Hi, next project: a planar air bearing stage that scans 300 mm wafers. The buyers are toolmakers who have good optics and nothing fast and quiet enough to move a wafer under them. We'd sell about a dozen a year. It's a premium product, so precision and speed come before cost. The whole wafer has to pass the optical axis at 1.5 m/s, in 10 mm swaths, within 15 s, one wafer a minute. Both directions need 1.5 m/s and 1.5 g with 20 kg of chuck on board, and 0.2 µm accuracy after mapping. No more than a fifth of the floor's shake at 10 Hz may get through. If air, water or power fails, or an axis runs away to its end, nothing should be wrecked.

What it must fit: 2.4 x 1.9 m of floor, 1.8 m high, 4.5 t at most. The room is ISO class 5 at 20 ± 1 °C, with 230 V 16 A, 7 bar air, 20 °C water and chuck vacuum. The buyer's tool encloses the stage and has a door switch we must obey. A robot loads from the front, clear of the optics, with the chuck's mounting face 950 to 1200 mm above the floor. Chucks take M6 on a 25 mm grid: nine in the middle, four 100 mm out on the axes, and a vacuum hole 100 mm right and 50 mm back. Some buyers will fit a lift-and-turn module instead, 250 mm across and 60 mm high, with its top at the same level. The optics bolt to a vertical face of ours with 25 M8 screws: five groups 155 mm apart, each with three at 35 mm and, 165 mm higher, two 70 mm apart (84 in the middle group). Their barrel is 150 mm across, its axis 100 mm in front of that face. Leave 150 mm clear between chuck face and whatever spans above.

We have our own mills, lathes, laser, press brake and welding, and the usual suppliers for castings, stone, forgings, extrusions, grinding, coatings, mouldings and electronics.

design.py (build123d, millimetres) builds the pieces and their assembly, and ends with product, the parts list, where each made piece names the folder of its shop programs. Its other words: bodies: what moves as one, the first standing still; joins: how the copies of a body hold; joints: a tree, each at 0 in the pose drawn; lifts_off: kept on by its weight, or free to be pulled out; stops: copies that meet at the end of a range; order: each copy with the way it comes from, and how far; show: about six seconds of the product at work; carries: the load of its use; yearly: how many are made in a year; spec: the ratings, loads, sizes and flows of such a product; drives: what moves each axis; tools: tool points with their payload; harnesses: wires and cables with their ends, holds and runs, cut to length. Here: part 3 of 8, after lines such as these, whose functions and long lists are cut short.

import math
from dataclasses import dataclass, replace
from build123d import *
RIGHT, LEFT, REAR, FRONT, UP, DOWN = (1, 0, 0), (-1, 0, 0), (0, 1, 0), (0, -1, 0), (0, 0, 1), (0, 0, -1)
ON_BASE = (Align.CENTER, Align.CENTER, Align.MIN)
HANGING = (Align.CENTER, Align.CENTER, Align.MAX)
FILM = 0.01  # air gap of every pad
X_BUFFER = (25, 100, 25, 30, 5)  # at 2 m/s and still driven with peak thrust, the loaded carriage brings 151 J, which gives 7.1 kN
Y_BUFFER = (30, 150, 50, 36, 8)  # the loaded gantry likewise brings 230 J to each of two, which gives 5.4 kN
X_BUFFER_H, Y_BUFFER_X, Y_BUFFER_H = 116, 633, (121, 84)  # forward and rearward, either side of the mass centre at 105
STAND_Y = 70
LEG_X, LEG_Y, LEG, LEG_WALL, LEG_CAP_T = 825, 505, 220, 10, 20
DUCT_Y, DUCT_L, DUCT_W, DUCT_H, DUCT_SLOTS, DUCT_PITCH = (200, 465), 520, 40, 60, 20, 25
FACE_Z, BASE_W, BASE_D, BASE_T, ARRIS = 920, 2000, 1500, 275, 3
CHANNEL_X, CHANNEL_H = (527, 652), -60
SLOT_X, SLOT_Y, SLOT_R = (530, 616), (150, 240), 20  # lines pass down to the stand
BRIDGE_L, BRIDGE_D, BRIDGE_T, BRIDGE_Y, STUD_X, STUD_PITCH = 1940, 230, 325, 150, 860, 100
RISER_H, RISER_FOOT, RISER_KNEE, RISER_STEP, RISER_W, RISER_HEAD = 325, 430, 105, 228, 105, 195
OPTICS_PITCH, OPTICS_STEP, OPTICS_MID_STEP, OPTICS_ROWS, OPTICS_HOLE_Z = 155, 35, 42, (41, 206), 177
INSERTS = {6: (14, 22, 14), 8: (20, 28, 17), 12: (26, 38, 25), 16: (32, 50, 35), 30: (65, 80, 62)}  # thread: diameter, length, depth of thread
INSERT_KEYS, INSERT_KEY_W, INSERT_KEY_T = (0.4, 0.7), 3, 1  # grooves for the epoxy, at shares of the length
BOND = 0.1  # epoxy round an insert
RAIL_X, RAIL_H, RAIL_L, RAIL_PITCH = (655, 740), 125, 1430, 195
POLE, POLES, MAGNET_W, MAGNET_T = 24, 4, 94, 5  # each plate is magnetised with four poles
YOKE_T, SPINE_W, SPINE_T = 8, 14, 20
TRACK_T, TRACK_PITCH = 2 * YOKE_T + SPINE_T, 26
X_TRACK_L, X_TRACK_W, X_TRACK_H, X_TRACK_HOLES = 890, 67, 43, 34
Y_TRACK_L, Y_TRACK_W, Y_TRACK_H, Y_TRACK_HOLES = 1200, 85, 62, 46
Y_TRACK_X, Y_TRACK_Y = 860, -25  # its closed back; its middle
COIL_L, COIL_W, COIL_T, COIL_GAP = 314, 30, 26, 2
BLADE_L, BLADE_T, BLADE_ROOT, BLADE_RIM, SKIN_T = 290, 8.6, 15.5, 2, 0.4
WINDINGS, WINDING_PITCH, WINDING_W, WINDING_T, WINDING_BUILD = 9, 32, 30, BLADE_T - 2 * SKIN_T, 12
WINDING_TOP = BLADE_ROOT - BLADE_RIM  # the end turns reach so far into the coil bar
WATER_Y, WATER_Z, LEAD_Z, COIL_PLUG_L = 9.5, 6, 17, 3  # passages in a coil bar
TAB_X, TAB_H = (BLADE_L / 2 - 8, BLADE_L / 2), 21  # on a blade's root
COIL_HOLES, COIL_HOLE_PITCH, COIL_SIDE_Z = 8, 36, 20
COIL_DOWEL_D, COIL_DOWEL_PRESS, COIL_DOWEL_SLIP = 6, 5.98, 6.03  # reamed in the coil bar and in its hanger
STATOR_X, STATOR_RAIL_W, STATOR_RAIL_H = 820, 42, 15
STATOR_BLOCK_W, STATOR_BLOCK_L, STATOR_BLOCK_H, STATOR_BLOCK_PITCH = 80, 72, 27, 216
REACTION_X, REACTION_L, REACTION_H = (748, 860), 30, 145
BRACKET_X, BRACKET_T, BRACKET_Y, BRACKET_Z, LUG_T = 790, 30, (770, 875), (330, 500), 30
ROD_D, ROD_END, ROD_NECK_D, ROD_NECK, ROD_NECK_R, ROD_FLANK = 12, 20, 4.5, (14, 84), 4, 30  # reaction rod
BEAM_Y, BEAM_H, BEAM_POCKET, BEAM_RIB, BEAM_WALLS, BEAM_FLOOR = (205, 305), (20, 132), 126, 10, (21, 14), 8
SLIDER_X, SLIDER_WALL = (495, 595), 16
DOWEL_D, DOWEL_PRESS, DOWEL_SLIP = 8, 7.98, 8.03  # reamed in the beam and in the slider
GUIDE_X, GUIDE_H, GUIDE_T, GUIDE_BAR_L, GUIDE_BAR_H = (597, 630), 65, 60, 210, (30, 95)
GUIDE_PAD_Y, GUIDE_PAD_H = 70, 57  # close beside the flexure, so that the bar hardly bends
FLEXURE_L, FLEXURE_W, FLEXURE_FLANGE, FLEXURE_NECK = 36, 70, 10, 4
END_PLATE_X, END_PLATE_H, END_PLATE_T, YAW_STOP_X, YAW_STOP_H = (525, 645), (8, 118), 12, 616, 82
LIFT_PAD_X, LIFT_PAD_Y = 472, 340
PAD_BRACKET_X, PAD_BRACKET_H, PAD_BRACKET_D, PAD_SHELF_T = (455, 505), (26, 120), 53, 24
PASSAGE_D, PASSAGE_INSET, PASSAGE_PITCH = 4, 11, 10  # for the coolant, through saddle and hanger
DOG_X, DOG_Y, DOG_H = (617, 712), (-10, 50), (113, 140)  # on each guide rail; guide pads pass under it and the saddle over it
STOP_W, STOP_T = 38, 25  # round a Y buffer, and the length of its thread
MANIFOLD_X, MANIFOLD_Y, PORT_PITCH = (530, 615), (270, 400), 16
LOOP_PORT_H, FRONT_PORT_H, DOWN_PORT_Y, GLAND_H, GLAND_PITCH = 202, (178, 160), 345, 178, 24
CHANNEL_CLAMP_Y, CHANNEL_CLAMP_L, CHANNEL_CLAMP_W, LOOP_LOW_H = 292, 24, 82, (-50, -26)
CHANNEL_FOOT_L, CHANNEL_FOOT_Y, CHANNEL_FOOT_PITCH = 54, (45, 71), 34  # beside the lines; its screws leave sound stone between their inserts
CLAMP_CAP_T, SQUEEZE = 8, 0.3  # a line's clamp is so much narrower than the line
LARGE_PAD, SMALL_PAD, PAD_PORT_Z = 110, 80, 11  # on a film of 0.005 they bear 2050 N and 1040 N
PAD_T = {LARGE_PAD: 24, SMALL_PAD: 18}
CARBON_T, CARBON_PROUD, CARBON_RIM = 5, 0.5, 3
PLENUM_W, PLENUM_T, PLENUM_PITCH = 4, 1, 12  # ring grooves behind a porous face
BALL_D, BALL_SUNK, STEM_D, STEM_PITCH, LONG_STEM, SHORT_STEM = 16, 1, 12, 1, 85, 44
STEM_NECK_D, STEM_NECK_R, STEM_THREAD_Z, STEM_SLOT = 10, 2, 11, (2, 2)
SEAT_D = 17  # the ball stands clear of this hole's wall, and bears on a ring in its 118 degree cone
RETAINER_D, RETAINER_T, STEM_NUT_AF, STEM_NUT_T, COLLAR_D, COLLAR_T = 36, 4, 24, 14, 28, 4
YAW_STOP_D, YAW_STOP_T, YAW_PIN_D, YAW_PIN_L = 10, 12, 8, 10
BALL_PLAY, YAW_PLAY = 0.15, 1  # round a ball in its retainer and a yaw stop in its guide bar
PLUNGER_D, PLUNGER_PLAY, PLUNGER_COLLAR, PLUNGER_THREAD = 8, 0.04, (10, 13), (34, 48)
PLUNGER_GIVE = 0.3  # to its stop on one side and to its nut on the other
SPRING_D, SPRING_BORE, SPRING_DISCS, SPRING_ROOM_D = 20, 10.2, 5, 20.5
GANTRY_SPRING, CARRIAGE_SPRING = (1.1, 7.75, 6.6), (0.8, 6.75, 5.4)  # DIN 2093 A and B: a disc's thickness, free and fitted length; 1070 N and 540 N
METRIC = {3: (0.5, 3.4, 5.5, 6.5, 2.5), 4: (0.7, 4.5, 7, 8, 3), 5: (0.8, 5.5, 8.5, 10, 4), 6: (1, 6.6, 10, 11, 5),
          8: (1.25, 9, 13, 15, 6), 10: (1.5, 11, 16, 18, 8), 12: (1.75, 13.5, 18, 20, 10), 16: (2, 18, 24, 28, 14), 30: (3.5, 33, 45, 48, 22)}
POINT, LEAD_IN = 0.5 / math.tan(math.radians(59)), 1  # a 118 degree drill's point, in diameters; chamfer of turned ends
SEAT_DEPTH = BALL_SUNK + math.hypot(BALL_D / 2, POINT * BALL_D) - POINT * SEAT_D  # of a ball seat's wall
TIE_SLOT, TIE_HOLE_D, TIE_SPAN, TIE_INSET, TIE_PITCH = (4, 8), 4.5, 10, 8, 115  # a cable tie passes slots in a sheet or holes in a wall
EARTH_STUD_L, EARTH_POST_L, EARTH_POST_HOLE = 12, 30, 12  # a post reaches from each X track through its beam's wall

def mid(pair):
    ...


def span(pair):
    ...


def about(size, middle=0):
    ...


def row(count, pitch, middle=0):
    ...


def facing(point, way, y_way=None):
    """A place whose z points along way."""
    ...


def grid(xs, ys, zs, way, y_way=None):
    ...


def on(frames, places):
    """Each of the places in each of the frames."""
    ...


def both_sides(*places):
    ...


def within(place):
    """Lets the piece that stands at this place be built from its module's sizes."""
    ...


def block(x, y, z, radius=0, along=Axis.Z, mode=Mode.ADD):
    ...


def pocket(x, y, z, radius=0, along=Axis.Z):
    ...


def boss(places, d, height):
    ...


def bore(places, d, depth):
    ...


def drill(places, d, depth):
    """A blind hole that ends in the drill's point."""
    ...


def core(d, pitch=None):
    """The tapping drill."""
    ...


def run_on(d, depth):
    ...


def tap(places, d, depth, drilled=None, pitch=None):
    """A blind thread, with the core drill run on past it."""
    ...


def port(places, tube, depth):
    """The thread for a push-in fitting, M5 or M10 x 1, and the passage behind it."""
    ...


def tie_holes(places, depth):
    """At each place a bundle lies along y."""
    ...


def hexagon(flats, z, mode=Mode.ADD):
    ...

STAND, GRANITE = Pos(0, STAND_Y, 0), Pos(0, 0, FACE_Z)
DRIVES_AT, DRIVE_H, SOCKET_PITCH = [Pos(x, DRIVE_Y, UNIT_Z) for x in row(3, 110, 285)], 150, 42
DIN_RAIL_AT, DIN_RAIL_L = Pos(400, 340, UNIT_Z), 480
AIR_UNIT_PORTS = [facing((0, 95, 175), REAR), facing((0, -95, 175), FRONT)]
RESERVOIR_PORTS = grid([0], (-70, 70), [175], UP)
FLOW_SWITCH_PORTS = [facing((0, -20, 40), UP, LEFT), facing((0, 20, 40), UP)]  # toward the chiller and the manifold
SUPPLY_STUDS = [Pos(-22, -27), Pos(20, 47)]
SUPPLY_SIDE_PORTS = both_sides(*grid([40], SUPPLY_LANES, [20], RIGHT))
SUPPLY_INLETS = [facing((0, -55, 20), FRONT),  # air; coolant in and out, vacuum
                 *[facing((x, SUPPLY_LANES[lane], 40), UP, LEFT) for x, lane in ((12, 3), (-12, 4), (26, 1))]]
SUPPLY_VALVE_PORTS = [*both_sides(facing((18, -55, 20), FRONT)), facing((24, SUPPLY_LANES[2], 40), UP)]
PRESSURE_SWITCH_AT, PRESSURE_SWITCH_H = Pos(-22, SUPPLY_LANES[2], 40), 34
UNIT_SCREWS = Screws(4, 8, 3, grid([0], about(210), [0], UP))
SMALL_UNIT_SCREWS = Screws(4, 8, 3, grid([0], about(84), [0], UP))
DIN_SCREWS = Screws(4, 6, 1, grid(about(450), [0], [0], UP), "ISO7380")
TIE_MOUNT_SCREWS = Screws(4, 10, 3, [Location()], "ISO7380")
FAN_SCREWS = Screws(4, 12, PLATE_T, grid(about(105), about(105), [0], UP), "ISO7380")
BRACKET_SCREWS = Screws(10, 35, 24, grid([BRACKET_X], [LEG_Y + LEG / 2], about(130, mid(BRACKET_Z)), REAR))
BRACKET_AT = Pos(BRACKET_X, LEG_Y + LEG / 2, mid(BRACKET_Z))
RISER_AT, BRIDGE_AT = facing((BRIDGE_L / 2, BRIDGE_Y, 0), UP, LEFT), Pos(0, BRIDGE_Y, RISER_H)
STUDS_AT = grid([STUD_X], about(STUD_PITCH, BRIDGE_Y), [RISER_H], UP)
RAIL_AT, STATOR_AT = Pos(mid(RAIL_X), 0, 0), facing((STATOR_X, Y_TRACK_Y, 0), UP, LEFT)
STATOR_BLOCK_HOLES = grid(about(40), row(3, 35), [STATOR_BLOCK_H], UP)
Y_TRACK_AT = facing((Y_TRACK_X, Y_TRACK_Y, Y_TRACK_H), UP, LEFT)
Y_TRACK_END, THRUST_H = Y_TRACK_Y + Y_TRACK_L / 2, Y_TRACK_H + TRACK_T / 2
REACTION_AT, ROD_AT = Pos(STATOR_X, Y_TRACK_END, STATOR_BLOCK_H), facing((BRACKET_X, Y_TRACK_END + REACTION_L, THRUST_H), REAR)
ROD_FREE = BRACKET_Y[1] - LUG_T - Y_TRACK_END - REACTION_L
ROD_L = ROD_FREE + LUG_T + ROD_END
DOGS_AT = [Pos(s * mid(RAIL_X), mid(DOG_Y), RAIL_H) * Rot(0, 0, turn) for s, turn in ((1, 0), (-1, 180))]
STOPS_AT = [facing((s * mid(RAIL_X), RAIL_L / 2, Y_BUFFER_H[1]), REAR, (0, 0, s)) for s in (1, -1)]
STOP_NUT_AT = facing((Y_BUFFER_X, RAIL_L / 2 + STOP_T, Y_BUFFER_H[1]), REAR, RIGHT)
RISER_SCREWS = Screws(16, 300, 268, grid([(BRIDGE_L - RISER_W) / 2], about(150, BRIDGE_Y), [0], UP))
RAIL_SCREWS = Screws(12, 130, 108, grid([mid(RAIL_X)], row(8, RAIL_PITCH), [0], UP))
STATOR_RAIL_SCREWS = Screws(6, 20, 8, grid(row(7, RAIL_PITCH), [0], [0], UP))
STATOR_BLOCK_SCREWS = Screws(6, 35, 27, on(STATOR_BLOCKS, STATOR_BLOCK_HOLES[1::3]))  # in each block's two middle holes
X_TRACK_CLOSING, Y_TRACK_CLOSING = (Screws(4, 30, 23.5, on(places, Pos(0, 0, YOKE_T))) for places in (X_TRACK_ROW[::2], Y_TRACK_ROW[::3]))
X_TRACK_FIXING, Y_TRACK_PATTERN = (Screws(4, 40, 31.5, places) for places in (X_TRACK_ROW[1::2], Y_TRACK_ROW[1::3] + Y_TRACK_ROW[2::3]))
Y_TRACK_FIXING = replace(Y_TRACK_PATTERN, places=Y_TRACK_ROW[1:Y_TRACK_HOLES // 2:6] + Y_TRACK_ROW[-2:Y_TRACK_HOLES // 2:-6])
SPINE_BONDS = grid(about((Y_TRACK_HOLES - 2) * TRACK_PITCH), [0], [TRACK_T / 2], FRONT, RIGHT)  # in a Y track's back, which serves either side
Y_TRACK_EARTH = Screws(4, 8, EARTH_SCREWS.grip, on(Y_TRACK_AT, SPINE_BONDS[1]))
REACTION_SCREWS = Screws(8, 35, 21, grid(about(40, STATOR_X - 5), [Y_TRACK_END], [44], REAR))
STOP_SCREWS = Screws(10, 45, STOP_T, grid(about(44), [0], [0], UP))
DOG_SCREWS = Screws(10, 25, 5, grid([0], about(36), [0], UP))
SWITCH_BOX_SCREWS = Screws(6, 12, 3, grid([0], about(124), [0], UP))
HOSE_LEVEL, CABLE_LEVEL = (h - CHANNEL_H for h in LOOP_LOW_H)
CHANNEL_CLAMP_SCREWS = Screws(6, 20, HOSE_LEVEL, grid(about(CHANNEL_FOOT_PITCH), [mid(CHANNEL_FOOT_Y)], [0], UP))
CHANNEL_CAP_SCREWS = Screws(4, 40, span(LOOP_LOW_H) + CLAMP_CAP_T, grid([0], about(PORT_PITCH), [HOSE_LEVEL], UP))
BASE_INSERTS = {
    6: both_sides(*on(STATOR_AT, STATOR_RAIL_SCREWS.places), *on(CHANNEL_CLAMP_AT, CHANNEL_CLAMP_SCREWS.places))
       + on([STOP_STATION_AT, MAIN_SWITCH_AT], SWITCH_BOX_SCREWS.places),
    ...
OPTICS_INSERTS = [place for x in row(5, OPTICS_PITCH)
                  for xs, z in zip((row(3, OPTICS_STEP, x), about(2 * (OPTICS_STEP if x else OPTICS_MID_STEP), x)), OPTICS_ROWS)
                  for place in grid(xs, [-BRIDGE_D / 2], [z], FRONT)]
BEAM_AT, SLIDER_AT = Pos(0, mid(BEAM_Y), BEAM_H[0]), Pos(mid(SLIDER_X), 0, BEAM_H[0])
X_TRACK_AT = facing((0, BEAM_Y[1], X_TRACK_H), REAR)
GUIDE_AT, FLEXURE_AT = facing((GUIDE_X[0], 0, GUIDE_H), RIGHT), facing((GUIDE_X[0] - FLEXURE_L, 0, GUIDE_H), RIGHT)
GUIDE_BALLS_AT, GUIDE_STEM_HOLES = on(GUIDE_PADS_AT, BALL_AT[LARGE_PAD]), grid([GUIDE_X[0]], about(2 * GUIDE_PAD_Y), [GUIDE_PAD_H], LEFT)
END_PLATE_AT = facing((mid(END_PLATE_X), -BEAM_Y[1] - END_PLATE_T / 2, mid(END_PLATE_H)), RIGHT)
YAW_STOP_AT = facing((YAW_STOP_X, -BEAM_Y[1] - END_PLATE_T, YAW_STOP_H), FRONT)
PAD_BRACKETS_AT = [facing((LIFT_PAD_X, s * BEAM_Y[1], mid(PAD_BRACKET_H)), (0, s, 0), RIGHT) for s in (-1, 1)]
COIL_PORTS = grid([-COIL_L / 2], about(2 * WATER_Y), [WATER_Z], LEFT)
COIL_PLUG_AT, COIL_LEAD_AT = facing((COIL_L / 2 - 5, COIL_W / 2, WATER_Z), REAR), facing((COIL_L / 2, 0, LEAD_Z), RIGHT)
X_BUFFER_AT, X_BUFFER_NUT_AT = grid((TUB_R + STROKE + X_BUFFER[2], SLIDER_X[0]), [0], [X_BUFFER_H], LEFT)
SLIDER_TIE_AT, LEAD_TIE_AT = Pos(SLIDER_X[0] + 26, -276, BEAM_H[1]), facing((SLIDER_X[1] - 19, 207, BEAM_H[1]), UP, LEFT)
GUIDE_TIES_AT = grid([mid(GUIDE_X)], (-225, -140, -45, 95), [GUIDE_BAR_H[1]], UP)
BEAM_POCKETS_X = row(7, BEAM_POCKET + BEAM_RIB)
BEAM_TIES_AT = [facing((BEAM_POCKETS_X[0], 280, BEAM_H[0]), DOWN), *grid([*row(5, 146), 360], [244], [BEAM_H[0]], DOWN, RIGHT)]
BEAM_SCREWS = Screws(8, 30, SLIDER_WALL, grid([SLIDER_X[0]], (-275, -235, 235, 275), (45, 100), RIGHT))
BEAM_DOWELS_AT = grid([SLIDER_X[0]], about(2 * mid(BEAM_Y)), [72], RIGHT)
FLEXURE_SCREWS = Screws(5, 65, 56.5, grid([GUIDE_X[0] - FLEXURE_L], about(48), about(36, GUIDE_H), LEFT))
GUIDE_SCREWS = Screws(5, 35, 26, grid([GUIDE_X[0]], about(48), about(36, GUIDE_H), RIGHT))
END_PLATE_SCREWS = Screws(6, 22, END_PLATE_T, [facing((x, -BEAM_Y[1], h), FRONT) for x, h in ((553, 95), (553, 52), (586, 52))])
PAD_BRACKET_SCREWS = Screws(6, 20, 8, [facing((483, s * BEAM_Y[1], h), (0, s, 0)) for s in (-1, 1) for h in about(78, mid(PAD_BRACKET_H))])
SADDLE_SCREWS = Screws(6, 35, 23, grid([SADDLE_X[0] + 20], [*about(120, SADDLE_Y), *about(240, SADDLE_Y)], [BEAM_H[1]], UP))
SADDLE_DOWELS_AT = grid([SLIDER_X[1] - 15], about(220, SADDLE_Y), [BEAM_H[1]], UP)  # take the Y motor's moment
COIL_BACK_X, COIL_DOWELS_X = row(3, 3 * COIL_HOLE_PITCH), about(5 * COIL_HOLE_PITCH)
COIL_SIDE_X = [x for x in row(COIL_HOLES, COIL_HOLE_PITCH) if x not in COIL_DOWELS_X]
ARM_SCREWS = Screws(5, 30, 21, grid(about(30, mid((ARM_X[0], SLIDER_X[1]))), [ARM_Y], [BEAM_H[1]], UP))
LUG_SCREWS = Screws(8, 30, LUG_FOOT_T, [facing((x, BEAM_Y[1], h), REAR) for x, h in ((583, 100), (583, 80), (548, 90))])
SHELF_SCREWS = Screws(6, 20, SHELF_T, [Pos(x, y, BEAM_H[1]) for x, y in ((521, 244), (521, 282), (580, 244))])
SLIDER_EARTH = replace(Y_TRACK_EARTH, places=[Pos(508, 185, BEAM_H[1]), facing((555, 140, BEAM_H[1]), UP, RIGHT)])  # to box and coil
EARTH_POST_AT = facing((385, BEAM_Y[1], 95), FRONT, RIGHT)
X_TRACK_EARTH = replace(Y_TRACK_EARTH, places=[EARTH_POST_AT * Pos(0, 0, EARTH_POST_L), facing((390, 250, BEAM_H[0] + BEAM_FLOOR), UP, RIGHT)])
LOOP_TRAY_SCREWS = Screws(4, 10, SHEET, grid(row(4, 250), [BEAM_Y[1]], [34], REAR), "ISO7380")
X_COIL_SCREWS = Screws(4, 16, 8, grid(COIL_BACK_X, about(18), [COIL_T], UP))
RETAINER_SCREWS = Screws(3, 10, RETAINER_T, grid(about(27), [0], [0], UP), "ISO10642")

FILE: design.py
def make_fan():
    with BuildPart() as part:
        block(about(120), about(120), (-25, 0), 6)
        bore([Location()], 114, 25)
        Cylinder(21, 25, align=HANGING)
        with Locations((0, 0, -23)), PolarLocations(38, 4):
            Box(42, 5, 4)
        with Locations((0, 0, -11)), PolarLocations(37, 7):
            Box(36, 20, 1.5, rotation=(40, 0, 0))
        bore(FAN_SCREWS.places, 4, 25)
    return part.part


def make_footed_unit(width, height, fins=0, sockets=0):
    """Drive, controller or filter on a foot plate, with its sockets on top."""
    with BuildPart() as part:
        block(about(width), about(226), (0, 3))
        block(about(width), about(190), (0, height))
        for z in row(fins, 12, height / 2):
            pocket((width / 2 - 14, width / 2), about(190), about(8, z))
        for y in row(sockets, SOCKET_PITCH):
            block(about(16, -8), about(34, y), (height, height + 6))
        UNIT_SCREWS.clear()
    return part.part


def make_din_rail():
    """EN 60715, 35 x 7.5."""
    with BuildPart() as part:
        block(about(DIN_RAIL_L), about(27), (0, 7.5))
        block(about(DIN_RAIL_L), about(35), (6.5, 7.5))
        pocket(about(DIN_RAIL_L), about(25), (1, 7.5))
        DIN_SCREWS.clear()
    return part.part


# The feed-through ways of the terminal strip from the left, each with one clamp in front and one behind. Plug-in bridges join the ways of
# like name, and the PE ways grip the rail; those in the middle part the mains before the contactors from the mains behind them
TERMINAL_WAYS, WAY_PITCH = ("L", "N", "L", "N", "PE", "PE", "PE", *("L_SW", "N_SW", "PE") * 3), 5
WAYS_X = row(len(TERMINAL_WAYS), WAY_PITCH)
DIN_UNITS = {"Circuit breaker": (36, 85, 76, 24), "Contactor": (45, 80, 95, 26), "Safety relay": (22.5, 100, 118, 18),
             "Control supply": (40, 125, 118, 4), "Terminal strip": (len(TERMINAL_WAYS) * WAY_PITCH, 60, 44, 10), "Stop terminals": (32, 60, 44, 10)}


def make_din_unit(width, length, height, nose):
    with BuildPart() as part:
        block(about(width), about(length), (3, height - nose))
        block(about(width), about(45), (3, height))
        pocket(about(width), about(31), (0, 7.5))
        pocket(about(width), about(35), (6.5, 7.5))
    return part.part


def make_terminal_strip():
    """With its bridges, whose pins stand only in the ways of their own net."""
    top = DIN_UNITS["Terminal strip"][2]
    with BuildPart() as part:
        add(make_din_unit(*DIN_UNITS["Terminal strip"]))
        for net, y in (("L", -5), ("N", 5), ("L_SW", -5), ("N_SW", 5)):
            pins = [x for x, its in zip(WAYS_X, TERMINAL_WAYS) if its == net]
            boss(grid(pins, [y], [top], UP), 2, 2)
            block((pins[0] - 2, pins[-1] + 2), about(4, y), (top + 2, top + 5))
    return part.part


def make_duct():
    with BuildPart() as part:
        block(about(DUCT_L), about(DUCT_W), (0, DUCT_H))
        pocket(about(DUCT_L), about(DUCT_W - 4), (1, DUCT_H))
        for y in about(DUCT_W):
            pocket(about(DUCT_L), about(1.4, y), (DUCT_H - 6, DUCT_H - 4))  # for the lid's barbs
        with Locations((0, 0, 15)), GridLocations(DUCT_PITCH, 1, DUCT_SLOTS, 1):
            Box(12, DUCT_W, DUCT_H, align=ON_BASE, mode=Mode.SUBTRACT)
        DIN_SCREWS.clear()
    return part.part


def make_duct_lid():
    with BuildPart() as part:
        block(about(DUCT_L), about(DUCT_W + 3), (DUCT_H - 8, DUCT_H + 1.5))
        pocket(about(DUCT_L), about(DUCT_W), (0, DUCT_H))
        for y in about(DUCT_W):
            block(about(DUCT_L), about(1.2, y), (DUCT_H - 6, DUCT_H - 4))  # barbs
    return part.part


def make_air_unit():
    """Shut-off valve, filter, coalescer, dryer and check valve in a row on a bracket."""
    with BuildPart() as part:
        block((-30, 34), about(230), (0, 3))
        block((30, 34), about(190), (0, 200))
        block(about(60), about(190), (150, 200), 4)
        with Locations(*[(0, y, 150) for y in row(3, 62)]):
            Cylinder(25, 110, align=HANGING)
        bore(AIR_UNIT_PORTS, 10, 9)
        bore(AIR_UNIT_PORTS, 5, 95)
        UNIT_SCREWS.clear()
    return part.part


def make_reservoir():
    with BuildPart() as part:
        with Locations((0, 0, 90)):
            Cylinder(80, 300, rotation=(90, 0, 0))
        fillet(part.edges().filter_by(GeomType.CIRCLE), 50)
        block(about(60), about(160), (0, 25))
        block(about(226), about(60), (0, 3))
        boss(on(RESERVOIR_PORTS, Pos(0, 0, -15)), 24, 15)
        bore(RESERVOIR_PORTS, 10, 9)
        UNIT_SCREWS.clear(Rot(0, 0, 90))
    return part.part


def make_flow_switch():
    with BuildPart() as part:
        block(about(32), about(100), (0, 3), 4)
        block(about(32), about(66), (0, 40), 4)
        bore(FLOW_SWITCH_PORTS, 10, 9)
        SMALL_UNIT_SCREWS.clear()
    return part.part


COOLANT_VALVE_LEAD = facing((42, 0, 39), UP)


def make_coolant_valve():
    with BuildPart() as part:
        add(make_flow_switch())
        boss([facing((16, 0, 25), RIGHT)], 28, 40)  # solenoid
    return part.part


def make_pressure_switch():
    with BuildPart() as part:
        Cylinder(5, 7, align=HANGING)
        hexagon(19, (0, 10))
        Cylinder(9, PRESSURE_SWITCH_H, align=ON_BASE)
    return part.part


def make_supply_manifold():
    """Three air lanes joined by a gallery and two coolant lanes, open to both sides. The second on the right is the vacuum's."""
    with BuildPart() as part:
        block(about(80), about(110), (0, 40))
        port(SUPPLY_SIDE_PORTS[:1] + SUPPLY_SIDE_PORTS[2:], 8, 40)
        port(SUPPLY_SIDE_PORTS[1:2], 8, 22)
        port(SUPPLY_INLETS[:1], 8, 58)
        port([*SUPPLY_INLETS[1:], PRESSURE_SWITCH_AT], 8, 20)
        port(SUPPLY_VALVE_PORTS, 4, 19)
        bore(on(SUPPLY_STUDS, Pos(0, 0, 40)), METRIC[5][1], 40)
    return part.part


SWITCH_BOX_W, SWITCH_BOX_L, SWITCH_BOX_H, STOP_KNOB_Y, RESET_Y = 68, 106, 55, 20, -28
SWITCH_BOX_LEAD = facing((18, -SWITCH_BOX_L / 2 - 24, 28), FRONT)


def make_switch_box():
    """Housing of the main switch or of the stop station, with its gland below."""
    with BuildPart() as part:
        block(about(SWITCH_BOX_W), about(SWITCH_BOX_L), (0, SWITCH_BOX_H), 6)
        block(about(20), about(SWITCH_BOX_L + 36), (0, SWITCH_BOX_SCREWS.grip), 4)
        boss([SWITCH_BOX_LEAD * Pos(0, 0, -24)], 22, 24)
        SWITCH_BOX_SCREWS.clear()
    return part.part


def make_switch_handle():
    with BuildPart() as part:
        Cylinder(24, 10, align=ON_BASE)
        block(about(12), about(46), (0, 30), 4)
        bore([facing((6, 14, 20), RIGHT)], 8, 12)  # for a padlock
    return part.part


def make_stop_knob():
    with BuildPart() as part:
        boss([Pos(0, 0, 18)], 40, 14)
        fillet(part.edges().sort_by(Axis.Z)[-1], 6)
        Cylinder(14, 18, align=ON_BASE)
    return part.part


def make_reaction_bracket():
    """Rises from a rear leg behind the granite and takes the rod of a Y stator."""
    foot, (near, far), (low, high), top = STAND_Y + LEG_Y + LEG / 2, BRACKET_Y, BRACKET_Z, FACE_Z + THRUST_H + 20
    heel, ear = foot + BRACKET_SCREWS.grip, 40
    outline = [(foot, low), (heel, low), (heel, low + ear), (near, low + ear), (far, high - ear), (far, top), (far - LUG_T, top),
               (far - LUG_T, FACE_Z), (near, FACE_Z - 120), (near, high - ear), (heel, high - ear), (heel, high), (foot, high)]
    with BuildPart() as part:
        with BuildSketch(Plane.YZ):
            Polygon(*[(y - foot, z - mid(BRACKET_Z)) for y, z in outline], align=None)
            fillet(vertices().filter_by(lambda v: v.X > 1), 6)
        extrude(amount=BRACKET_T / 2, both=True)
        with within(BRACKET_AT):
            BRACKET_SCREWS.clear()
            bore([STAND.inverse() * GRANITE * ROD_AT * Pos(0, 0, ROD_FREE + LUG_T)], 13.5, LUG_T)
    return part.part


# ---------------------------------------------------------------- granite and what is fixed to it

def insert_holes(places, thread):
    d, length, _ = INSERTS[thread]
    bore(places, d + 2 * BOND, length)


def insert(thread):
    """Blind, so that no epoxy reaches the thread."""
    d, length, depth = INSERTS[thread]
    with BuildPart() as part:
        Cylinder(d / 2, length, align=HANGING)
        chamfer(part.edges().sort_by(Axis.Z)[0], LEAD_IN)
        with BuildSketch(Plane.XZ), Locations(*[(d / 2, -round(share * length)) for share in INSERT_KEYS]):
            Rectangle(2 * INSERT_KEY_T, INSERT_KEY_W)
        revolve(axis=Axis.Z, mode=Mode.SUBTRACT)
        bore([Location()], thread, depth)
        (drill if core(thread) <= 25 else bore)([Location()], core(thread), run_on(thread, depth))
    return part.part


def make_insert_m6():
    return insert(6)


def make_insert_m8():
    return insert(8)


def make_insert_m12():
    return insert(12)


def make_insert_m16():
    return insert(16)


def make_insert_m30():
    return insert(30)


def make_granite_base():
    with BuildPart() as part:
        Box(BASE_W, BASE_D, BASE_T, align=HANGING)
        chamfer(part.edges(), ARRIS)
        for s in (-1, 1):
            pocket(about(span(CHANNEL_X), s * mid(CHANNEL_X)), about(BASE_D), (CHANNEL_H, 0))
            pocket(about(span(SLOT_X), s * mid(SLOT_X)), SLOT_Y, (-BASE_T, 0), SLOT_R)
        for thread, places in BASE_INSERTS.items():
            insert_holes(places, thread)
    return part.part


def make_riser():
    with BuildPart() as part:
        with BuildSketch(Plane.XZ):
            Polygon((0, 0), (RISER_FOOT / 2, 0), (RISER_FOOT / 2, RISER_KNEE), (BRIDGE_D / 2, RISER_H), (0, RISER_H), align=None)
            mirror(about=Plane.YZ)
        extrude(amount=-RISER_HEAD)
        pocket(about(RISER_FOOT), (RISER_W, RISER_HEAD), (0, RISER_STEP))  # passes over the Y motor
        with within(RISER_AT):
            RISER_SCREWS.clear(sunk=RISER_H - RISER_SCREWS.grip)
            insert_holes(STUDS_AT, 30)
    return part.part


def make_bridge():
    with BuildPart() as part:
        Box(BRIDGE_L, BRIDGE_D, BRIDGE_T, align=ON_BASE)
        chamfer(part.edges(), ARRIS)
        bore(grid(about(2 * STUD_X), about(STUD_PITCH), [BRIDGE_T], UP), 33, BRIDGE_T)
        bore([facing((0, -BRIDGE_D / 2, OPTICS_HOLE_Z), FRONT)], 16, BRIDGE_D)
        insert_holes(OPTICS_INSERTS, 8)
    return part.part


def make_guide_rail():
    with BuildPart() as part:
        Box(span(RAIL_X), RAIL_L, RAIL_H, align=ON_BASE)
        chamfer(part.edges().filter_by(Axis.Y), 1.5)
        RAIL_SCREWS.clear(RAIL_AT.inverse(), sunk=RAIL_H - RAIL_SCREWS.grip)
        tap(grid([0], about(4 * RAIL_PITCH), [RAIL_H], UP), 12, 24)  # for two eye bolts
        DOG_SCREWS.thread(RAIL_AT.inverse() * DOGS_AT[0])
        STOP_SCREWS.thread(RAIL_AT.inverse() * STOPS_AT[0])
    return part.part


def make_stator_rail():
    with BuildPart() as part:
        Box(Y_TRACK_L, STATOR_RAIL_W, STATOR_RAIL_H, align=ON_BASE)
        for y in about(STATOR_RAIL_W):
            pocket(about(Y_TRACK_L), about(4, y), (7, 11))  # raceways
        STATOR_RAIL_SCREWS.clear(sunk=7)
    return part.part


def make_stator_block():
    with BuildPart() as part:
        block(about(STATOR_BLOCK_L), about(STATOR_BLOCK_W), (4, STATOR_BLOCK_H))
        pocket(about(STATOR_BLOCK_L), about(STATOR_RAIL_W + 1), (0, STATOR_RAIL_H + 0.5))
        for y in about(STATOR_RAIL_W):
            block(about(STATOR_BLOCK_L), about(4, y), (7, 11))
        bore(STATOR_BLOCK_HOLES, 6, 10)
    return part.part


def make_right_stator_carrier():
    edge = STATOR_X - Y_TRACK_X
    with BuildPart() as part, within(Pos(0, 0, STATOR_BLOCK_H)):
        block(about(Y_TRACK_L), (edge, edge + Y_TRACK_W), (STATOR_BLOCK_H, Y_TRACK_H))
        STATOR_BLOCK_SCREWS.clear(sunk=8)
        Y_TRACK_FIXING.thread(STATOR_AT.inverse() * Y_TRACK_AT)
        REACTION_SCREWS.thread(STATOR_AT.inverse())
    return part.part


def make_left_stator_carrier():
    return mirror(make_right_stator_carrier(), Plane.YZ)


def make_right_reaction_block():
    with BuildPart() as part, within(REACTION_AT):
        block(REACTION_X, (Y_TRACK_END, Y_TRACK_END + REACTION_L), (STATOR_BLOCK_H, REACTION_H), 6, Axis.Y)
        REACTION_SCREWS.clear(sunk=REACTION_L - REACTION_SCREWS.grip)
        bore([ROD_AT], ROD_D, REACTION_L)
    return part.part


def make_left_reaction_block():
    return mirror(make_right_reaction_block(), Plane.YZ)


def make_reaction_rod():
    """Stiff along Y; its two polished necks are hinges for the granite's sway, which titanium follows with less stress than steel."""
    with BuildPart() as part:
        boss([Pos(0, 0, -ROD_END)], ROD_D, ROD_END + ROD_L)
        chamfer(part.edges().filter_by(GeomType.CIRCLE), LEAD_IN)
        with BuildSketch(Plane.ZX):
            with Locations((mid(ROD_NECK), -ROD_D / 2), (ROD_FREE - mid(ROD_NECK), -ROD_D / 2)):
                Trapezoid(span(ROD_NECK), (ROD_D - ROD_NECK_D) / 2, ROD_FLANK, align=(Align.CENTER, Align.MIN))
            fillet(vertices().group_by(Axis.Y)[-1], ROD_NECK_R)
        revolve(axis=Axis.Z, mode=Mode.SUBTRACT)
    return part.part

def make_stop_block():
    """On the rear end of a guide rail, it holds the buffer that stops the gantry's rearward run."""
    with BuildPart() as part, within(STOPS_AT[0]):
        block((Y_BUFFER_X - STOP_W / 2, RAIL_X[1]), (RAIL_L / 2, RAIL_L / 2 + STOP_T), about(STOP_W, Y_BUFFER_H[1]), 4, Axis.Y)
        STOP_SCREWS.clear(STOPS_AT[0])
        bore([STOP_NUT_AT], Y_BUFFER[0], STOP_T)
    return part.part


def make_stop_dog():
    """Hooks over a guide rail's edge, and meets the gantry's buffer at the end of the forward run."""
    with BuildPart() as part, within(DOGS_AT[0]):
        block(DOG_X, DOG_Y, DOG_H)
        pocket(RAIL_X, DOG_Y, (0, RAIL_H))
        DOG_SCREWS.clear(DOGS_AT[0], sunk=DOG_SCREWS.d)
    return part.part


def line_grooves(lines, z, outward, length):
    """Half of each line's seat, along x in the face of a clamp at z, as a ball cutter leaves it. Lines are y and diameter."""
    for y, d in lines:
        r = math.ceil(d / 2)
        bore([facing((length / 2, y, z + outward[2] * (r - (d - SQUEEZE) / 2)), RIGHT)], 2 * r, length)


CHANNEL_HOSES, CHANNEL_CABLES = [(y, 8) for y in row(5, PORT_PITCH)], [(y, 7) for y in row(3, GLAND_PITCH)]


def make_channel_clamp():
    """The fixed end of a Y loop: five hoses lie between it and its bar, and three cables between bar and cap."""
    with BuildPart() as part:
        block(about(CHANNEL_CLAMP_L), (-CHANNEL_CLAMP_W / 2, mid(CHANNEL_FOOT_Y)), (0, HOSE_LEVEL), 2)
        block(about(CHANNEL_FOOT_L), CHANNEL_FOOT_Y, (0, HOSE_LEVEL), 2)
        fillet(part.edges().filter_by(Axis.Z).sort_by_distance((0, CHANNEL_FOOT_Y[0], 0))[:2], 7)
        line_grooves(CHANNEL_HOSES, HOSE_LEVEL, UP, CHANNEL_CLAMP_L)
        CHANNEL_CLAMP_SCREWS.clear()
        CHANNEL_CAP_SCREWS.thread(through=HOSE_LEVEL)
    return part.part


def make_channel_clamp_bar():
    with BuildPart() as part:
        block(about(CHANNEL_CLAMP_L), about(CHANNEL_CLAMP_W), (0, span(LOOP_LOW_H)), 2)
        line_grooves(CHANNEL_HOSES, 0, DOWN, CHANNEL_CLAMP_L)
        line_grooves(CHANNEL_CABLES, span(LOOP_LOW_H), UP, CHANNEL_CLAMP_L)
        CHANNEL_CAP_SCREWS.clear(Pos(0, 0, -HOSE_LEVEL))
    return part.part


def make_channel_clamp_cap():
    with BuildPart() as part:
        block(about(CHANNEL_CLAMP_L), about(CHANNEL_CLAMP_W), (0, CLAMP_CAP_T), 2)
        line_grooves(CHANNEL_CABLES, 0, DOWN, CHANNEL_CLAMP_L)
        CHANNEL_CAP_SCREWS.clear(Pos(0, 0, -CABLE_LEVEL))
    return part.part


# ---------------------------------------------------------------- linear motors

def track_bar(length, width, z, fixing, closing):
    """One layer of a U-shaped magnet track, whose closed back is y = 0."""
    with BuildPart() as part, within(Pos(0, 0, z[0])):
        block(about(length), (0, width), z)
        for screws in (fixing, closing):
            screws.clear(sunk=TRACK_T - fixing.grip)
        closing.thread(through=YOKE_T)
    return part.part


TRACK_LAYERS = ((0, YOKE_T), (YOKE_T, YOKE_T + SPINE_T), (YOKE_T + SPINE_T, TRACK_T))


def make_x_inner_yoke():
    with BuildPart() as part:
        add(track_bar(X_TRACK_L, X_TRACK_W, TRACK_LAYERS[0], X_TRACK_FIXING, X_TRACK_CLOSING))
        bore([X_TRACK_AT.inverse() * EARTH_POST_AT], X_TRACK_EARTH.d, YOKE_T)
    return part.part


def make_x_track_spine():
    return track_bar(X_TRACK_L, SPINE_W, TRACK_LAYERS[1], X_TRACK_FIXING, X_TRACK_CLOSING)


def make_x_outer_yoke():
    return track_bar(X_TRACK_L, X_TRACK_W, TRACK_LAYERS[2], X_TRACK_FIXING, X_TRACK_CLOSING)


def make_y_lower_yoke():
    return track_bar(Y_TRACK_L, Y_TRACK_W, TRACK_LAYERS[0], Y_TRACK_PATTERN, Y_TRACK_CLOSING)


def make_y_track_spine():
    with BuildPart() as part:
        add(track_bar(Y_TRACK_L, SPINE_W, TRACK_LAYERS[1], Y_TRACK_PATTERN, Y_TRACK_CLOSING))
        tap(on(Pos(0, 0, -YOKE_T), SPINE_BONDS), Y_TRACK_EARTH.d, Y_TRACK_EARTH.length)
    return part.part


def make_y_upper_yoke():
    return track_bar(Y_TRACK_L, Y_TRACK_W, TRACK_LAYERS[2], Y_TRACK_PATTERN, Y_TRACK_CLOSING)


def make_track_magnet(track_w):
    with BuildPart() as part:
        Box(MAGNET_W, track_w - SPINE_W - 8, MAGNET_T, align=ON_BASE)
    return part.part


def magnet_places(length, track_w):
    """Two facing rows of alternating poles."""
    return [Pos(x, (track_w + SPINE_W) / 2 + 1, z) for z in (YOKE_T, YOKE_T + SPINE_T - MAGNET_T) for x in row(length // (POLES * POLE), POLES * POLE)]


def winding_height(track_w):
    return WINDING_TOP + track_w - SPINE_W - 2


def winding(track_w):
    """130 turns of 0.8 wire for Y, 250 turns of 0.56 for X. At the lasting current a motor loses 160 W or 125 W."""
    with BuildPart() as part:
        with BuildSketch():
            SlotOverall(winding_height(track_w), WINDING_W, rotation=90)
            SlotOverall(winding_height(track_w) - 2 * WINDING_BUILD, WINDING_W - 2 * WINDING_BUILD, rotation=90, mode=Mode.SUBTRACT)
        extrude(amount=WINDING_T / 2, both=True)
    return part.part


def winding_places(track_w):
    return grid(row(WINDINGS, WINDING_PITCH), [0], [WINDING_TOP - winding_height(track_w) / 2], FRONT)


def blade_span(track_w):
    return WINDING_TOP - winding_height(track_w) - BLADE_RIM, BLADE_ROOT


def potting(track_w):
    """The blade that runs between the magnets, cast round the windings, three a phase in star, and over the end of their lead.
    Its epoxy is filled with alumina, and leads the heat of their end turns into the coil bar.
    The links between the windings and their thermistor lie in it undrawn"""
    with BuildPart() as part:
        block(about(BLADE_L), about(WINDING_T), blade_span(track_w))
        block(TAB_X, about(WINDING_T), (0, TAB_H))  # the lead leaves this tab
        with BuildSketch(*winding_places(track_w)):
            SlotOverall(winding_height(track_w), WINDING_W, rotation=90)
        extrude(amount=WINDING_T / 2, both=True, mode=Mode.SUBTRACT)
    return part.part


def skin(track_w):
    """Glass laminate on each face of a blade: it insulates the windings from magnets and coil bar, and carries the thrust to the root."""
    with BuildPart() as part:
        block(about(BLADE_L), about(SKIN_T), blade_span(track_w))
    return part.part


def make_x_coil_winding():
    return winding(X_TRACK_W)


def make_y_coil_winding():
    return winding(Y_TRACK_W)


def make_x_coil_potting():
    return potting(X_TRACK_W)


def make_y_coil_potting():
    return potting(Y_TRACK_W)


def make_x_coil_skin():
    return skin(X_TRACK_W)


def make_y_coil_skin():
    return skin(Y_TRACK_W)


def make_coil_bar():
    """Holds a blade, with coolant out and back beside the windings' end turns. X motors are screwed by its back, Y motors by its side."""
    with BuildPart() as part:
        Box(COIL_L, COIL_W, COIL_T, align=ON_BASE)
        pocket(about(BLADE_L + 6), about(BLADE_T + 0.2), (0, BLADE_ROOT), 3.5)
        pocket(about(span(TAB_X) + 6, mid(TAB_X)), about(BLADE_T + 0.2), (0, TAB_H + 1), 3.5)
        port(COIL_PORTS, 4, COIL_L / 2 + COIL_PLUG_AT.position.X + 1)
        tap([COIL_PLUG_AT], 5, 5, COIL_W / 2 + WATER_Y + 0.5)
        bore(grid(COIL_SIDE_X, [COIL_W / 2], [COIL_SIDE_Z], REAR), 5, COIL_W)
        bore(grid(COIL_DOWELS_X, [COIL_W / 2], [COIL_SIDE_Z], REAR), COIL_DOWEL_PRESS, COIL_W)
        X_COIL_SCREWS.thread()
        tap([COIL_LEAD_AT], 12, 9, COIL_L / 2 - TAB_X[1], 1.5)  # gland of the motor lead
    return part.part


# ---------------------------------------------------------------- air pads

def pad_port(d):
    return facing((0, d / 2 - 1, PAD_PORT_Z), REAR)


def plenum_radii(d):
    return range(d // 2 - PLENUM_PITCH, PLENUM_PITCH, -PLENUM_PITCH)


def pad_body(d):
    """The running face is z = 0. Air goes from the port to ring grooves behind the porous face; the ball pivots in a cone, on a dry lubricant."""
    with BuildPart() as part:
        boss([Pos(0, 0, CARBON_PROUD)], d, PAD_T[d] - CARBON_PROUD)
        chamfer(part.edges().sort_by(Axis.Z)[-1], LEAD_IN)
        bore([Pos(0, 0, CARBON_T)], d - 2 * CARBON_RIM + BOND, CARBON_T)
        with BuildSketch(Plane.XZ), Locations(*[(r, CARBON_T) for r in plenum_radii(d)]):
            Rectangle(PLENUM_W, 2 * PLENUM_T)
        revolve(axis=Axis.Z, mode=Mode.SUBTRACT)
        drill([Pos(0, 0, PAD_T[d])], SEAT_D, SEAT_DEPTH)
        pocket(about(d), (pad_port(d).position.Y, d), (0, PAD_T[d]))  # flat for the fitting
        port([pad_port(d)], 4, d / 2 - min(plenum_radii(d)) + 1)
        bore(grid([0], plenum_radii(d), [CARBON_T], DOWN), 2, PAD_PORT_Z - CARBON_T)
        RETAINER_SCREWS.thread(Pos(0, 0, PAD_T[d]))
    return part.part


def make_large_pad_body():
    return pad_body(LARGE_PAD)


def make_small_pad_body():
    return pad_body(SMALL_PAD)


def porous_face(d):
    """Drawn as finished. It is bonded into its pad body with stock on the running face, and the whole pad is then lapped flat to 0.001."""
    with BuildPart() as part:
        Cylinder(d / 2 - CARBON_RIM, CARBON_T, align=ON_BASE)
        chamfer(part.edges().sort_by(Axis.Z)[-1], LEAD_IN / 2)
    return part.part


def make_large_porous_face():
    return porous_face(LARGE_PAD)


def make_small_porous_face():
    return porous_face(SMALL_PAD)


RETAINER_CONE = [(BALL_D + 2 * BALL_PLAY - (BALL_SUNK + z)) / math.cos(math.radians(30)) for z in (0, RETAINER_T)]  # its diameters below and above


def make_ball_retainer():
    """Its 60 degree cone stands just clear of the ball: the pad tilts freely, and stays on its stem when it is lifted."""
    with BuildPart() as part:
        Cylinder(RETAINER_D / 2, RETAINER_T, align=ON_BASE)
        Cone(RETAINER_CONE[0] / 2, RETAINER_CONE[1] / 2, RETAINER_T, align=ON_BASE, mode=Mode.SUBTRACT)
        RETAINER_SCREWS.countersink()
    return part.part


def ball_on_neck(length):
    """About the ball's centre. The neck leaves the pad free to tilt."""
    with BuildPart(mode=Mode.PRIVATE) as part:
        with BuildSketch(Plane.XZ):
            Circle(BALL_D / 2)
            Rectangle(STEM_NECK_D, length, align=(Align.CENTER, Align.MIN))
            fillet(vertices().filter_by(lambda v: 0 < v.Y < BALL_D / 2), STEM_NECK_R)
            split(bisect_by=Plane.YZ)
        revolve(axis=Axis.Z)
    return part.part


def ball_stem(length):
    """M12 x 1; the neck is the thread's relief."""
    with BuildPart() as part:
        add(ball_on_neck(length))
        with BuildPart():
            boss([Pos(0, 0, STEM_THREAD_Z - LEAD_IN)], STEM_D, length - STEM_THREAD_Z + LEAD_IN)
            chamfer(edges().filter_by(GeomType.CIRCLE), LEAD_IN)
        pocket(about(2 * STEM_D), about(STEM_SLOT[0]), (length - STEM_SLOT[1], length))  # for a screwdriver
    return part.part


def plunger_stop(spring):
    return PLUNGER_COLLAR[1] + spring[2] - PLUNGER_GIVE


def plunger(spring):
    """Slides in a reamed hole, with disc springs behind its collar. Its nut draws it back while the guide is put together."""
    with BuildPart() as part:
        add(ball_on_neck(plunger_stop(spring)))
        Cylinder((PLUNGER_D - PLUNGER_PLAY) / 2, PLUNGER_THREAD[0], align=ON_BASE)
        for d, z, end in ((STEM_D, PLUNGER_COLLAR, 0), (PLUNGER_D, PLUNGER_THREAD, -1)):
            with BuildPart():
                boss([Pos(0, 0, z[0])], d, span(z))
                chamfer(edges().sort_by(Axis.Z)[end], LEAD_IN)
        pocket(about(2 * STEM_D), about(STEM_SLOT[0]), (PLUNGER_THREAD[1] - STEM_SLOT[1], PLUNGER_THREAD[1]))  # for a screwdriver
    return part.part


def make_gantry_plunger():
    return plunger(GANTRY_SPRING)


def make_carriage_plunger():
    return plunger(CARRIAGE_SPRING)


def plunger_seats(balls, spring):
    inward = on(balls, facing((0, 0, -FILM), DOWN))
    bore(inward, SPRING_ROOM_D, PLUNGER_COLLAR[1] + spring[2])
    bore(inward, PLUNGER_D, PLUNGER_THREAD[1])


def make_long_ball_stem():
    return ball_stem(LONG_STEM)


def make_short_ball_stem():
    return ball_stem(SHORT_STEM)


def collared_head(height):
    """A hexagon with chamfered corners on a round collar."""
    with BuildPart() as part:
        Cylinder(COLLAR_D / 2, height, align=ON_BASE)
        chamfer(part.edges().sort_by(Axis.Z)[-1], (COLLAR_D - STEM_NUT_AF + 1) / 2)
        hexagon(STEM_NUT_AF, (0, height), Mode.INTERSECT)
        Cylinder(COLLAR_D / 2, COLLAR_T, align=ON_BASE)
    return part.part


def make_stem_nut():
    with BuildPart() as part:
        add(collared_head(STEM_NUT_T))
        Hole(STEM_D / 2)
    return part.part


# ---------------------------------------------------------------- gantry

def make_beam():
    """One half of the split cross beam: its inner face guides the carriage, its outer face carries a magnet track."""
    with BuildPart() as part, within(BEAM_AT):
        block(about(2 * SLIDER_X[0]), BEAM_Y, BEAM_H)
        for x in BEAM_POCKETS_X:
            pocket(about(BEAM_POCKET, x), (BEAM_Y[0] + BEAM_WALLS[0], BEAM_Y[1] - BEAM_WALLS[1]), (BEAM_H[0] + BEAM_FLOOR, BEAM_H[1]), 12)
        tap(both_sides(*BEAM_SCREWS.places[4:]), 8, 16)
        bore(both_sides(BEAM_DOWELS_AT[1]), DOWEL_PRESS, 14)
        drill(both_sides(BEAM_DOWELS_AT[1]), DOWEL_D - 0.5, 16)
        tap(on(X_TRACK_AT, X_TRACK_FIXING.places), 4, 10)
        tap(both_sides(*PAD_BRACKET_SCREWS.places[2:]), 6, 14)
        LOOP_TRAY_SCREWS.thread()
        bore([EARTH_POST_AT * Pos(0, 0, BEAM_WALLS[1])], EARTH_POST_HOLE, BEAM_WALLS[1])
        bore(X_TRACK_EARTH.places[1:], X_TRACK_EARTH.d, BEAM_FLOOR)
        tie_holes(BEAM_TIES_AT, BEAM_FLOOR)
    return part.part


def make_right_slider():
    inside, walls = (SLIDER_X[0] + SLIDER_WALL, SLIDER_X[1]), (BEAM_H[0] + 10, BEAM_H[1] - 14)
    with BuildPart() as part, within(SLIDER_AT):
        block(SLIDER_X, about(2 * BEAM_Y[1]), BEAM_H)
        for s in (-1, 1):  # pockets toward the rail
            pocket(inside, about(76, s * mid(BEAM_Y)), walls, 11, Axis.X)
            pocket(inside, about(156, s * 129), walls, 11, Axis.X)
        pocket((GUIDE_X[0] - FLEXURE_L, SLIDER_X[1]), about(FLEXURE_W + 10), about(GUIDE_T + 10, GUIDE_H), 11, Axis.X)
        bore(on(BEAM_SCREWS.places, Pos(0, 0, SLIDER_WALL)), 9, SLIDER_WALL)
        bore(on(BEAM_DOWELS_AT, Pos(0, 0, SLIDER_WALL)), DOWEL_SLIP, SLIDER_WALL)
        bore(grid([SLIDER_X[0]], about(2 * GUIDE_PAD_Y), [GUIDE_PAD_H], LEFT), 28, SLIDER_WALL)  # a socket reaches the guide pads' nuts
        FLEXURE_SCREWS.clear(sunk=10)
        bore([X_BUFFER_NUT_AT], X_BUFFER[0], STOP_T)
        bore([facing((SLIDER_X[1], 0, X_BUFFER_H), RIGHT)], X_BUFFER[0] + 2, span(SLIDER_X) - STOP_T)
        END_PLATE_SCREWS.thread(through=12)
        LUG_SCREWS.thread(through=12)
        SADDLE_SCREWS.thread()
        drill(SADDLE_DOWELS_AT, DOWEL_PRESS, 10)
        SHELF_SCREWS.thread()
        ARM_SCREWS.thread()
        TIE_MOUNT_SCREWS.thread(LEAD_TIE_AT)
        SLIDER_EARTH.thread()
        tie_holes([SLIDER_TIE_AT], BEAM_H[1] - walls[1])
    return part.part


def make_left_slider():
    return mirror(make_right_slider(), Plane.YZ)


def make_yaw_flexure():
    """An upright neck lets the guide bar lie true to its rail when one Y motor leads."""
    gap = FLEXURE_L - 2 * FLEXURE_FLANGE
    with BuildPart() as part:
        with BuildSketch(Plane.XZ):
            Rectangle(FLEXURE_W, FLEXURE_L, align=(Align.CENTER, Align.MIN))
            with Locations((0, FLEXURE_L / 2)), GridLocations(FLEXURE_W + FLEXURE_NECK, 1, 2, 1):
                SlotOverall(FLEXURE_W, gap, mode=Mode.SUBTRACT)
        extrude(amount=GUIDE_T / 2, both=True)
        for screws in (FLEXURE_SCREWS, GUIDE_SCREWS):
            screws.thread(FLEXURE_AT.inverse(), through=FLEXURE_FLANGE)
    return part.part


def guide_bar():
    """Carries two guide pads beside the flexure, and reaches forward to the yaw stop."""
    (low, high), (front, rear), nose, neck = GUIDE_BAR_H, about(GUIDE_BAR_L), 2 - BEAM_Y[1], 2 * YAW_STOP_H - GUIDE_BAR_H[1]
    outline = [(rear, low), (rear, high), (nose, high), (nose, neck), (front, neck), (front, low)]
    with BuildPart(mode=Mode.PRIVATE) as part:
        with BuildSketch():
            Polygon(*[(y, h - GUIDE_H) for y, h in outline], align=None)
            fillet(vertices().sort_by_distance((front, neck - GUIDE_H))[0], 12)
        extrude(amount=span(GUIDE_X))
        with within(GUIDE_AT):
            bore(grid([GUIDE_X[1]], about(2 * GUIDE_PAD_Y), [GUIDE_PAD_H], RIGHT), RETAINER_D + 4, RETAINER_T + 2)
            drill([YAW_STOP_AT], YAW_PIN_D + 2 * YAW_PLAY, END_PLATE_T + YAW_PIN_L + 4)
            GUIDE_SCREWS.clear(sunk=7)
            bore(on(GUIDE_TIES_AT, facing((span(GUIDE_X) / 2, 0, -TIE_SPAN / 2), RIGHT)), TIE_HOLE_D, span(GUIDE_X))  # ties go round its top
    return part.part


def make_guide_bar():
    """On the right, whose rail gives the gantry its line."""
    with BuildPart() as part:
        add(guide_bar())
        bore(on(GUIDE_AT.inverse(), GUIDE_STEM_HOLES), STEM_D, span(GUIDE_X))
    return part.part


def make_sprung_guide_bar():
    """On the left. The gantry grows by 0.023 a kelvin against the granite, which adds 20 N to each pad."""
    with BuildPart() as part:
        add(guide_bar())
        plunger_seats(on(GUIDE_AT.inverse(), GUIDE_BALLS_AT), GANTRY_SPRING)
    return mirror(part.part, Plane.YZ)


def make_end_plate():
    with BuildPart() as part:
        Box(END_PLATE_T, span(END_PLATE_H), span(END_PLATE_X))
        chamfer(part.edges().filter_by(Axis.X), 12)
        with within(END_PLATE_AT):
            END_PLATE_SCREWS.clear()
            bore([YAW_STOP_AT], YAW_STOP_D, END_PLATE_T)
    return part.part


def make_yaw_stop():
    """Its pin stands with play in the guide bar's end, and guards the flexure."""
    relief = 2 * METRIC[YAW_STOP_D][0]
    with BuildPart() as part:
        boss([Pos(0, 0, -END_PLATE_T)], YAW_STOP_D, END_PLATE_T - relief)
        chamfer(part.edges().sort_by(Axis.Z)[0], LEAD_IN)
        Cylinder(YAW_PIN_D / 2, END_PLATE_T + YAW_PIN_L, align=HANGING)
        chamfer(part.edges().sort_by(Axis.Z)[0], LEAD_IN)
        add(collared_head(YAW_STOP_T))
    return part.part


def make_pad_bracket():
    reach = (BEAM_Y[1], BEAM_Y[1] + PAD_BRACKET_D)
    with BuildPart() as part, within(PAD_BRACKETS_AT[1]):
        block(PAD_BRACKET_X, reach, PAD_BRACKET_H)
        for h in about(span(PAD_BRACKET_H) + PAD_SHELF_T, mid(PAD_BRACKET_H)):
            pocket((PAD_BRACKET_X[0] - 20, PAD_BRACKET_X[1] - 13), (reach[0] + 15, reach[1] + 20), about(span(PAD_BRACKET_H), h), 7)
        bore([Pos(LIFT_PAD_X, LIFT_PAD_Y, PAD_BRACKET_H[1])], STEM_D + 0.5, span(PAD_BRACKET_H))
        PAD_BRACKET_SCREWS.clear(sunk=16)
    return part.part


def coolant_passages(ports, mouths):
    """From the ports in front to the joint between saddle and hanger."""
    port(ports, 6, PASSAGE_INSET + 3)
    for its_port, mouth in zip(ports, mouths):
        bore([mouth], PASSAGE_D, abs(its_port.position.X - mouth.position.X))
